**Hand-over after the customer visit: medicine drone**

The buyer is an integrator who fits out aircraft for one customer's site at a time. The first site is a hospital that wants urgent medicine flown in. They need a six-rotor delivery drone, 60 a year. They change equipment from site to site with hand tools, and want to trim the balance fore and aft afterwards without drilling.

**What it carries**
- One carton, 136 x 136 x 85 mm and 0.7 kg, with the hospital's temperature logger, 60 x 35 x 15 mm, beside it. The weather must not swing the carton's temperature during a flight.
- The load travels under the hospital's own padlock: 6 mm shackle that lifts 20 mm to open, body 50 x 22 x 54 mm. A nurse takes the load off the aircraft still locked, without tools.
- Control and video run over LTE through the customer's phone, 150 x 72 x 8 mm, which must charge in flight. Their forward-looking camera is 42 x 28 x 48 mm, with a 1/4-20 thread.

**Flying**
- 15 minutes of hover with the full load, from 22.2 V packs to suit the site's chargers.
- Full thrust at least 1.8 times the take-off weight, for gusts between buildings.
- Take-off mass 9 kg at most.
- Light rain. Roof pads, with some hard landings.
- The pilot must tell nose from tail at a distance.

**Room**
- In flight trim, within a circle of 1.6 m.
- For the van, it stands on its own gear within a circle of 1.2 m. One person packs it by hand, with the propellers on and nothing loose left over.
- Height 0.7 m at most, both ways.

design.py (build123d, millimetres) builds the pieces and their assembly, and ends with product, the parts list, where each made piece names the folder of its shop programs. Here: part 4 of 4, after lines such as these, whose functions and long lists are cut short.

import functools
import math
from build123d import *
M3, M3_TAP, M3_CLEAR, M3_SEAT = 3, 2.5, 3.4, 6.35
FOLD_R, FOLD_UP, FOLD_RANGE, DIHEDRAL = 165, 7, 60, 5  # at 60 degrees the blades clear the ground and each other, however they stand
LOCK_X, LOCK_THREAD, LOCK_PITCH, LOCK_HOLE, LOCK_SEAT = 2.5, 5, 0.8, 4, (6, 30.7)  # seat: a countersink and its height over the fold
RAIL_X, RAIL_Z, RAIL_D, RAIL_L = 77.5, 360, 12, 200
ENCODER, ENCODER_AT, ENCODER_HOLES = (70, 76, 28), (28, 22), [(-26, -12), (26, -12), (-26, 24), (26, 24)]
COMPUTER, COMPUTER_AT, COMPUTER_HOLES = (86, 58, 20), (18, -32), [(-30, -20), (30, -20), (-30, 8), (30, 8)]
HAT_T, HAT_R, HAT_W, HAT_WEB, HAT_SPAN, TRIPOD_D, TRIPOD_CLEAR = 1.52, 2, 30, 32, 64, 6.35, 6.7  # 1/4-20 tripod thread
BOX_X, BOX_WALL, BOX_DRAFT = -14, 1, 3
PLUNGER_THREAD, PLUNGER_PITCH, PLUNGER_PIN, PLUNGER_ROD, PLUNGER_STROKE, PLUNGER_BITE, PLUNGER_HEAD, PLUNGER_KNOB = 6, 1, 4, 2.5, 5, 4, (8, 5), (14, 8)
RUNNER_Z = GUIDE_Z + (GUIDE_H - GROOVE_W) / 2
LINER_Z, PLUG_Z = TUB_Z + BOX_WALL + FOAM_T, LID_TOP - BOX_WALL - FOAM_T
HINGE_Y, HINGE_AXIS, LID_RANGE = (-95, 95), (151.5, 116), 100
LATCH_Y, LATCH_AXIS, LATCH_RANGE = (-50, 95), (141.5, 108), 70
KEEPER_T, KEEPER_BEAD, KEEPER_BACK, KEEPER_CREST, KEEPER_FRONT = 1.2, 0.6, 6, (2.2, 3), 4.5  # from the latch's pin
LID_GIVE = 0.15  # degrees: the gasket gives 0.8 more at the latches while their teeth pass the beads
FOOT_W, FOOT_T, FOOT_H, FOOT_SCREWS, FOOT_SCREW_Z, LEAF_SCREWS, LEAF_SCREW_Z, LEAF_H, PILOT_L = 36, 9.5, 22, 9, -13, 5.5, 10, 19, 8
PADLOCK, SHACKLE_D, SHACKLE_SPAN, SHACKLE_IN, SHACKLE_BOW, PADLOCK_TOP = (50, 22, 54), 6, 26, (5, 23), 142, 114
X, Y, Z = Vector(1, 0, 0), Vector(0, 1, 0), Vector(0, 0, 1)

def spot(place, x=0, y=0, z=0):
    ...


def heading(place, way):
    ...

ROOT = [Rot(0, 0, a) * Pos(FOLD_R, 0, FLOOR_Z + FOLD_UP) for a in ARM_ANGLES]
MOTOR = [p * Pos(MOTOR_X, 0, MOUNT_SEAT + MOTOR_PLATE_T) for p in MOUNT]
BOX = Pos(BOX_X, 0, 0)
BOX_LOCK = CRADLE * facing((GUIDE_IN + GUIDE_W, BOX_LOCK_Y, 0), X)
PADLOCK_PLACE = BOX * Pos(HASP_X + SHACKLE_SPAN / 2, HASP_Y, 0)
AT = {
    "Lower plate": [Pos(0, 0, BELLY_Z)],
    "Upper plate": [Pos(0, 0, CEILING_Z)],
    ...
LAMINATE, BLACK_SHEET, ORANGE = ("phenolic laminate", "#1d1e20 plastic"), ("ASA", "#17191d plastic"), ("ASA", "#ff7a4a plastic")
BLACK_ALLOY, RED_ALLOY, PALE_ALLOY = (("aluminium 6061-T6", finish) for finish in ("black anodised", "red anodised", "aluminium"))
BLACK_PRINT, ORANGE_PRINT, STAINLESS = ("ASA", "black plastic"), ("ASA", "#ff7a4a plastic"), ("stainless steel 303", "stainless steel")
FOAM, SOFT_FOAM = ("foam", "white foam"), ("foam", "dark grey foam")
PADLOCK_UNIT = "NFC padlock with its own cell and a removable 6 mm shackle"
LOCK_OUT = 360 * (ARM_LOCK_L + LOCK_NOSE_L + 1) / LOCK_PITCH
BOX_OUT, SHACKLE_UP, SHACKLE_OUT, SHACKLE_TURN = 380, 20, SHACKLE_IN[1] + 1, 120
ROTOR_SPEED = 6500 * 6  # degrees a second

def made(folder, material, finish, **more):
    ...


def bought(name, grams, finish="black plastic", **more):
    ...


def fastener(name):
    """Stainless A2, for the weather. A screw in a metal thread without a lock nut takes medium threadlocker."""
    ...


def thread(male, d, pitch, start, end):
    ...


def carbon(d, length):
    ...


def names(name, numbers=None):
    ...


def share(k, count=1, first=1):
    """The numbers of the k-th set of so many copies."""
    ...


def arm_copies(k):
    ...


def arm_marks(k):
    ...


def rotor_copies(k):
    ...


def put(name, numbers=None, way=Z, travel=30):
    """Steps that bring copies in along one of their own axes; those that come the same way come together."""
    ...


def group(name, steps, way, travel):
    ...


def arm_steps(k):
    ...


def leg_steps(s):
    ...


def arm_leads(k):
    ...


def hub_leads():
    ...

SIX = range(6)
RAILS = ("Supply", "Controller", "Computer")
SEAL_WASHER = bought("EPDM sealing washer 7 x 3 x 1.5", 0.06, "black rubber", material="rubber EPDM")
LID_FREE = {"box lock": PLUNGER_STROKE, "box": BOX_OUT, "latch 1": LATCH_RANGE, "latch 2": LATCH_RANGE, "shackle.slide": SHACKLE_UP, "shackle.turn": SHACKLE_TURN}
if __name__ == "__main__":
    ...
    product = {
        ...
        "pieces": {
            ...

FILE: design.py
            "Hanger screw": fastener("ISO7380 M3x8"),
            "Rail": carbon(RAIL_D, RAIL_L),
            "Tray clamp": made("tray_clamp", *BLACK_ALLOY),
            "Battery tray": made("battery_tray", *LAMINATE),
            "Grip pad": made("grip_pad", "rubber", "black rubber"),
            "Battery": bought("lithium-polymer pack 6S 22.2 V 11 Ah 25C with protection board and thermistor", 1270, "#26262c plastic"),
            "Battery strap": bought("hook-and-loop strap 20 x 350 with buckle", 5, "black fabric", material="fabric"),
            "Battery plug": bought("anti-spark battery plug and socket, 150 A", 9, "#d8202a plastic"),
            "Lead clip": bought("self-adhesive cable clamp 6 mm", 1, material="PA6"),
            "Lamp clip": bought("self-adhesive cable clamp 1.6 mm", 0.3, material="PA6"),
            "Equipment deck": made("equipment_deck", *LAMINATE),
            "Video encoder": bought("H.264 video encoder 12 V 5 W", 130, "#2a2846 plastic", threads=[thread(False, M3, 0.5, (x, y, 0), (x, y, 6)) for x, y in ENCODER_HOLES]),
            "Link computer": bought("single-board link computer 5 V 5 W in a finned case", 75,
                                    threads=[thread(False, M3, 0.5, (x, y, COMPUTER[2]), (x, y, COMPUTER[2] - 6)) for x, y in COMPUTER_HOLES]),
            "Unit screw": fastener("ISO7380 M3x6"),
            "Camera bracket": made("camera_bracket", "aluminium 5052-H32", "black anodised"),

            "Camera": bought("HD camera 12 V 2 W", 75, "#b9bbbd plastic", threads=[thread(False, TRIPOD_D, 1.27, (0, 0, 0), (0, 0, -8))]),
            "Camera screw": bought("button head screw 1/4-20 x 5/16", 3, "stainless steel", material="stainless steel", threads=[thread(True, TRIPOD_D, 1.27, (0, 0, 0), (0, 0, -8))]),
            "Tub": made("tub", *ORANGE),
            "Runner": made("runner", *PALE_ALLOY),
            "Runner screw": fastener("ISO7380 M3x10"),
            "Runner seal": SEAL_WASHER,
            "Runner washer": fastener("ISO7089 M3"),
            "Runner nut": fastener("ISO10511 M3"),
            "Hinge foot": made("hinge_foot", *BLACK_PRINT),
            "Latch foot": made("latch_foot", *BLACK_PRINT),
            "Tub hasp": made("tub_hasp", *ORANGE_PRINT),
            "Tub seal": SEAL_WASHER,
            "Tub screw": fastener("TAPPING 2.9x9.5"),
            "Knuckle pin": bought("knurled-end hinge pin 3 x 32", 1.8, "stainless steel", material="stainless steel"),
            "Latch": made("latch", *ORANGE_PRINT),
            "Latch washer": bought("light wave spring washer 3.2 x 9, one wave, strip 0.15, free height 1.1, 21 N/mm", 0.07, "stainless steel", material="stainless spring steel 301"),
            "Liner floor": made("liner_sheet", *FOAM),
            "Liner side": made("liner_side", *FOAM),
            "Liner end": made("liner_end", *FOAM),
            "Cushion": made("cushion", *SOFT_FOAM),
            "Medicine": bought("carton of medicine", 700, "white card", material="card", prop=True),
            "Logger": bought("temperature logger with its own cell", 25, "light grey plastic"),
            "Lid": made("lid", *ORANGE),
            "Hinge leaf": made("hinge_leaf", *BLACK_PRINT),
            "Lid hasp": made("lid_hasp", *ORANGE_PRINT),
            "Lid seal": SEAL_WASHER,
            "Lid screw": fastener("TAPPING 2.9x9.5"),
            "Gasket": made("gasket", *SOFT_FOAM),
            "Lid plug": made("liner_sheet", *FOAM),
            "Lid pad": made("lid_pad", *SOFT_FOAM),
            "Latch keeper": made("latch_keeper", *ORANGE_PRINT),
            "Handle": bought("polyester webbing handle 25 x 300, ends doubled and punched", 8, "black fabric", material="fabric"),
            "Handle screw": fastener("ISO7380 M3x10"),
            "Handle washer": fastener("ISO7089 M3"),
            "Handle seal": SEAL_WASHER,
            "Handle nut": fastener("ISO10511 M3"),
            "Padlock shackle": bought(PADLOCK_UNIT, 30, "chrome", material="steel"),
            "Padlock body": bought(PADLOCK_UNIT, 110, "#e8e8e8 paint", material="zinc"),
        },
        "bodies": {
            "frame": ["Lower plate-1"],
            **{f"arm {k + 1}": arm_copies(k) for k in SIX},
            **{f"rotor {k + 1}": rotor_copies(k) for k in SIX},
            **{f"lock {k + 1}": [f"Lock screw-{k + 1}", f"Lock ring-{k + 1}"] for k in SIX},
            "box lock": ["Plunger pin-1"],
            "box": [c for name in ("Tub", "Runner", "Runner screw", "Runner seal", "Runner washer", "Runner nut", "Hinge foot", "Latch foot", "Tub hasp", "Tub seal", "Tub screw",
                                   "Knuckle pin", "Latch washer", "Liner floor", "Liner side", "Liner end", "Cushion", "Medicine", "Logger", "Padlock body") for c in names(name)],
            "lid": [c for name in ("Lid", "Hinge leaf", "Lid hasp", "Lid seal", "Lid screw", "Gasket", "Lid plug", "Lid pad", "Latch keeper",
                                   "Handle", "Handle screw", "Handle washer", "Handle seal", "Handle nut") for c in names(name)],
            "latch 1": ["Latch-1"], "latch 2": ["Latch-2"], "shackle": ["Padlock shackle-1"],
        },
        "joins": [
            *[[f"{a}-{k + 1}", f"{b}-{k + 1}", how] for k in SIX for a, b, how in (
                ("Arm tube", "Arm socket", "clamp"), ("Arm tube", "Motor mount", "clamp"), ("Fold bush", "Root bracket", "glue"), ("Lead grommet", "Motor plate", "glue"))],
            *[[f"Bracket dowel-{n}", f"Root bracket-{k + 1}", "press"] for k in SIX for n in share(k, 2)],
            *[[plug, socket, "press"] for a, b in (("Power plug", "Power socket"), ("Phase plug", "Speed controller"), *((f"{h} plug", f"{h} header") for h in RAILS))
              for plug, socket in zip(names(a), names(b))],
            *[[f"{name}-{n}", f"{'Arm tube' if 'sleeve' in name else 'Motor mount'}-{k + 1}", "glue"] for k in SIX for name, n in arm_marks(k)],
            *[[c, "Power board-1", "solder"] for name in ("Power socket", *(f"{h} header" for h in RAILS)) for c in names(name)],
            *[[c, "Lower plate-1", "glue"] for c in names("Speed controller") + names("Status lamp") + names("Lead clip") + names("Lamp clip")],
            ["Receiver-1", "Upper plate-1", "glue"], ["Antenna-1", "Antenna mast-1", "glue"], ["Flight controller-1", "Controller plate-1", "glue"], ["Battery plug-2", "Battery tray-1", "glue"], ["Padlock body-1", "Tub hasp-1", "glue"],
            *[[f"{a}-{s}", f"{b}-{s}", how] for s in (1, 2) for a, b, how in (
                ("Leg tube", "Leg socket", "clamp"), ("Leg tube", "Skid tee", "clamp"), ("Skid tube", "Skid tee", "clamp"), ("Front skid cap", "Skid tube", "press"), ("Rear skid cap", "Skid tube", "press"))],
            *[[c, plate, "snap"] for name, plates in (("Damper", ("Upper plate-1", "Controller plate-1")), ("Camera damper", ("Camera bracket-1", "Lower plate-1"))) for c in names(name) for plate in plates],
            *[[f"{a}-{n + 1}", f"{b}-{n // 2 + 1}", "clamp"] for n in range(4) for a, b in (("Bar clamp", "Skid tube"), ("Rail hanger", "Rail"), ("Tray clamp", "Rail"))],
            *[[c, "Leg tube-2", "tie"] for c in names("Cable tie")],
            *[[c, held, "tie"] for c in names("Battery strap") for held in ("Battery-1", "Battery tray-1")],
            *[["Phone strap-1", held, "tie"] for held in ("Phone-1", "Phone holder-1")],
            ["Phone holder-1", "Leg tube-2", "clamp"], ["Phone-1", "Phone holder-1", "snap"],
            ["Hood-1", "Cover-1", "glue"], ["Grip pad-1", "Battery tray-1", "glue"], *[[c, "Upper plate-1", "glue"] for c in names("Riser grommet")],
            *[[f"Knuckle pin-{n + 1}", foot, "press"] for n, foot in enumerate(names("Hinge foot") + names("Latch foot"))],
            ["Liner floor-1", "Tub-1", "glue"], *[[c, "Liner floor-1", "glue"] for c in names("Liner side") + names("Liner end")],
            *[[end, side, "glue"] for end in names("Liner end") for side in names("Liner side")],
            ["Cushion-1", "Liner floor-1", "glue"], ["Cushion-2", "Cushion-1", "glue"], ["Medicine-1", "Liner floor-1", "rests"], ["Logger-1", "Liner floor-1", "rests"],
            ["Gasket-1", "Lid-1", "glue"], ["Lid plug-1", "Lid-1", "glue"], *[[c, "Lid plug-1", "glue"] for c in names("Lid pad")], *[[c, "Lid-1", "glue"] for c in names("Latch keeper")],
        ],
        "joints": [
            *[{"name": f"lock {k + 1}", "type": "screw", "on": "frame", "moves": f"lock {k + 1}", "at": AT["Lock screw"][k].position, "axis": Z, "pitch": LOCK_PITCH,
               "range": [0, LOCK_OUT], "comes_out": True, "holds_by": [f"Lock ring-{k + 1}", f"Root bracket-{k + 1}"]} for k in SIX],
            *[{"name": f"fold {k + 1}", "type": "hinge", "on": "frame", "moves": f"arm {k + 1}", "at": ROOT[k].position, "axis": heading(ROOT[k], Y), "range": [0, FOLD_RANGE],
               "after": {f"lock {k + 1}": LOCK_OUT}, "holds_by": [f"Lock screw-{k + 1}", f"Arm socket-{k + 1}"]} for k in SIX],
            *[{"name": f"rotor {k + 1}", "type": "hinge", "on": f"arm {k + 1}", "moves": f"rotor {k + 1}", "at": MOTOR[k].position, "axis": heading(MOTOR[k], Z)} for k in SIX],
            {"name": "box lock", "type": "slide", "on": "frame", "moves": "box lock", "at": BOX_LOCK.position, "axis": X, "range": [0, PLUNGER_STROKE], "holds_by": ["Plunger pin-1", "Plunger body-1"]},
            {"name": "box", "type": "slide", "on": "frame", "moves": "box", "at": (BOX_X, 0, RUNNER_Z), "axis": -Y, "range": [0, BOX_OUT], "comes_out": True,
             "after": {"box lock": PLUNGER_STROKE}, "holds_by": ["Plunger pin-1", "Runner-1"]},
            *[{"name": f"latch {n + 1}", "type": "hinge", "on": "box", "moves": f"latch {n + 1}", "at": AT["Latch"][n].position, "axis": Y, "range": [0, LATCH_RANGE],
               "after": {"lid": -LID_GIVE}, "holds_by": [f"Latch-{n + 1}", f"Latch keeper-{n + 1}"]} for n in (0, 1)],
            {"name": "shackle", "type": "turn-slide", "on": "box", "moves": "shackle", "at": spot(PADLOCK_PLACE, SHACKLE_SPAN / 2, 0, PADLOCK_TOP), "axis": Z,
             "range": {"slide": [0, SHACKLE_OUT], "turn": [0, SHACKLE_TURN]}, "after": {"shackle.slide": SHACKLE_UP}, "comes_out": True,
             "holds_by": ["Padlock shackle-1", "Padlock body-1"]},
            {"name": "lid", "type": "hinge", "on": "box", "moves": "lid", "at": spot(BOX, -HINGE_AXIS[0], 0, HINGE_AXIS[1]), "axis": -Y, "range": [-LID_GIVE, LID_RANGE], "after": LID_FREE, "holds_by": "hand"},
        ],
        "stops": [
            *[{"joint": f"fold {k + 1}", "at": at, "between": [f"Arm socket-{k + 1}", other]} for k in SIX for at, other in ((0, f"Root bracket-{k + 1}"), (FOLD_RANGE, "Lower plate-1"))],
            {"joint": "box", "at": 0, "between": ["Runner-1", "Guide-1"]},
            *[{"joint": "box lock", "at": at, "between": ["Plunger pin-1", "Plunger body-1"]} for at in (0, PLUNGER_STROKE)],
            {"joint": "lid", "at": LID_RANGE, "between": ["Hinge leaf-1", "Hinge foot-1"]},
            *[{"joint": f"latch {n}", "at": LATCH_RANGE, "between": [f"Latch-{n}", f"Latch foot-{n}"]} for n in (1, 2)],
        ],
        # 400 rpm/V is 0.024 N m an ampere: 0.3 N m at 12.5 A for good, 0.48 N m at 20 A.
        "drives": [{"joint": f"rotor {k + 1}", "by": [f"Motor stator-{k + 1}", f"Magnet ring-{k + 1}"], "rated": 0.3, "peak": 0.48, "speed": ROTOR_SPEED, "brake": False} for k in SIX],
        "tools": [{"on": "Tub-1", "at": (BOX_X, 0, LINER_Z), "payload_kg": 0.7}],
        "carries": [{"on": ["Liner floor-1"], "newtons": 7}],
        "balances": True,
        # Rails: 22.2 V from the pack, whose own board cuts off a short; about 37 A in loaded hover and 120 A at most, through the anti-spark plug (the isolator) and 8 AWG leads to the power board.
        #   22.2 V, 20 A each: an XT60 socket and 14 AWG pair to each 40 A speed controller, then an MR30 plug and three 16 AWG phase leads through the fold and the tube to its motor.
        #   Three 3 A converters on the board limit their own current; a 2 A fuse at the input of each parts it from the pack if it fails.
        #   5 V, 0.7 A, three-pole header: the flight controller alone, with its antenna, receiver and lamp; the third core carries the pack's voltage.
        #   5 V, 2.5 A, four-pole header, two contacts a pole: link computer (1 A) and the phone that charges from it (1.5 A).
        #   12 V, 0.7 A, four two-pole headers: video encoder, camera and the two tail lamps.
        # Signals: one lead from the flight controller to each speed controller (throttle out, speed and current back), and one each to the antenna, the receiver,
        #   the status lamp, the arming switch and the link computer. Camera to encoder to link computer; USB from there down the left leg to the phone.
        # The motors have no encoder or brake. The arming switch and the radio's motor cut stop all six throttle signals; the plug takes their power away.
        "cables": [cable for k in SIX for cable in arm_leads(k)] + hub_leads(),
        "order": [
            *put("Lower plate"), *[step for k in SIX for step in group(f"bracket {k + 1}", put("Root bracket", share(k)) + put("Bracket dowel", share(k, 2), -Z, 8), Z, 30)],
            *put("Lower bracket screw"), *put("Fold bush", None, Z, 20), *put("Spacer"), *put("Spacer screw", range(1, 7)), *put("Board spacer"), *put("Board screw"),
            *group("power board", put("Power board") + put("Power socket") + [step for h in RAILS for step in put(f"{h} header")], Z, 50), *put("Board nut"), *put("Board post"),
            *[step for h in RAILS for step in put(f"{h} plug", None, Z, 10)], *put("Speed controller"), *put("Power plug", None, X, 12),
            *put("Arming switch", None, -Z), *put("Switch nut"), *put("Status lamp"), *put("Lead clip", None, -Z), *put("Lamp clip", None, -Z),
            *group("camera", put("Camera bracket") + put("Camera damper") + put("Camera", None, -Z) + put("Camera screw"), -Z, 30),
            *group("equipment", [
                *put("Battery tray"), *put("Tray clamp", None, -Z), *put("Hanger screw", range(9, 17)), *put("Grip pad"), *put("Deck spacer", None, -Z), *put("Spacer screw", range(19, 23)),
                *group("deck", put("Equipment deck") + put("Video encoder") + put("Unit screw", range(1, 5)) + put("Link computer", None, -Z) + put("Unit screw", range(5, 9)), -Z, 40),
                *put("Spacer screw", range(23, 27)), *put("Rail", None, Z, RAIL_L), *put("Pinch screw", range(15, 19)),
                *put("Rail hanger", [2, 3], -Y), *put("Rail hanger", [1, 4], Y), *put("Pinch screw", range(11, 15)), *put("Battery plug", [2])], -Z, 40),
            *put("Hanger screw", range(1, 9)), *put("Bolt sleeve"),
            *group("upper plate", put("Upper plate") + put("Riser grommet") + put("Cover post") + put("Spacer screw", range(13, 17)) + put("Damper"), Z, 40),
            *put("Upper bracket screw"), *put("Spacer screw", [*range(7, 13), 17, 18]), {"put": names("Leg socket"), "from": -Z, "travel": 10}, *put("Through bolt", None, Z, 65),
            *leg_steps(0), *leg_steps(1),
            *put("Cross bar"), *put("Bar screw"), *put("Rubber mount"), *put("Mount screw", None, Z, 8), *put("Tie bar"), *put("Guide"), *put("Left guide"), *put("Guide screw"),
            *[step for k in SIX for step in arm_steps(k)], *put("Phase plug"),
            *put("Controller plate"), *put("Flight controller"), *put("Receiver"),
            *group("cover", put("Hood") + put("Antenna mast") + put("Mast washer") + put("Mast screw") + put("Antenna") + put("Cover", None, -Z), Z, 100), *put("Cover screw"),
            *put("Phone", None, Z, 100), {"put": names("Phone strap"), "in_place": "tied"},
            *put("Battery", None, Y, 220), {"put": names("Battery strap"), "in_place": "threaded"}, *put("Battery plug", [1], -X, 12),
            *group("box", [
                *put("Tub"), *put("Runner", [1], -Z), *put("Runner", [2]), *put("Runner screw"), *put("Runner seal"), *put("Runner washer"), *put("Runner nut"),
                *put("Hinge foot", None, X), *put("Latch foot", None, X), *put("Tub hasp", None, X), *put("Tub seal"), *put("Tub screw"),
                *put("Liner floor", None, Z, 120), {"put": names("Liner side"), "from": Z, "travel": 100}, {"put": names("Liner end"), "from": Z, "travel": 130},
                *put("Cushion", [1], Z, 130), *put("Cushion", [2], Z, 130), *put("Logger", None, Z, 130), *put("Medicine", None, Z, 130),
                *group("lid", put("Lid") + put("Hinge leaf", None, X) + put("Lid hasp", None, X) + put("Lid seal") + put("Lid screw")
                       + put("Latch keeper") + put("Handle") + put("Handle washer", range(1, 9, 2)) + put("Handle screw") + put("Handle seal") + put("Handle washer", range(2, 9, 2))
                       + put("Handle nut") + put("Gasket", None, -Z) + put("Lid plug", None, -Z, 60) + put("Lid pad", None, -Y, 60), Z, 50),
                *put("Knuckle pin", [1, 2], Z, 40), {"put": names("Latch"), "path": [(KEEPER_BEAD + 0.2) * Z, 30 * X]}, *put("Latch washer", None, X),
                {"put": names("Knuckle pin", [3, 4]), "path": [-FOOT_W * Y, 30 * X]}, *put("Padlock body", None, X, 40)], -Y, BOX_OUT),
            {"put": ["Plunger body-1", "Plunger pin-1"], "from": X, "travel": 20}, *put("Padlock shackle", None, Z, SHACKLE_OUT),
            *put("Propeller CCW"), *put("Propeller CW"), *put("Propeller cap"), *put("Propeller screw"),
        ],
        "show": [
            {"move": {f"rotor {k + 1}": 1440 * (-1) ** k for k in SIX}, "seconds": 2.5, "steady": True},
            {"move": {"box lock": PLUNGER_STROKE}, "seconds": 0.3},
            {"move": {"box": BOX_OUT}, "seconds": 1.2},
            {"move": {"shackle.slide": SHACKLE_UP, "lid": -LID_GIVE}, "seconds": 0.3},
            {"move": {"shackle.turn": SHACKLE_TURN, "latch 1": LATCH_RANGE, "latch 2": LATCH_RANGE}, "seconds": 0.5},
            {"move": {"lid": LID_RANGE}, "seconds": 1.3},
        ],
        # The mass is the take-off mass with medicine, an estimate from aircraft of this class. Watts and hours are those of loaded hover as built, on 85% of the pack.
        "spec": {"grams": 7000, "volts": 22.2, "run_hours": 0.25, "watts": 830, "loads": [{"on": "Motor plate-1", "newtons": 28, "way": Z}]},
    }
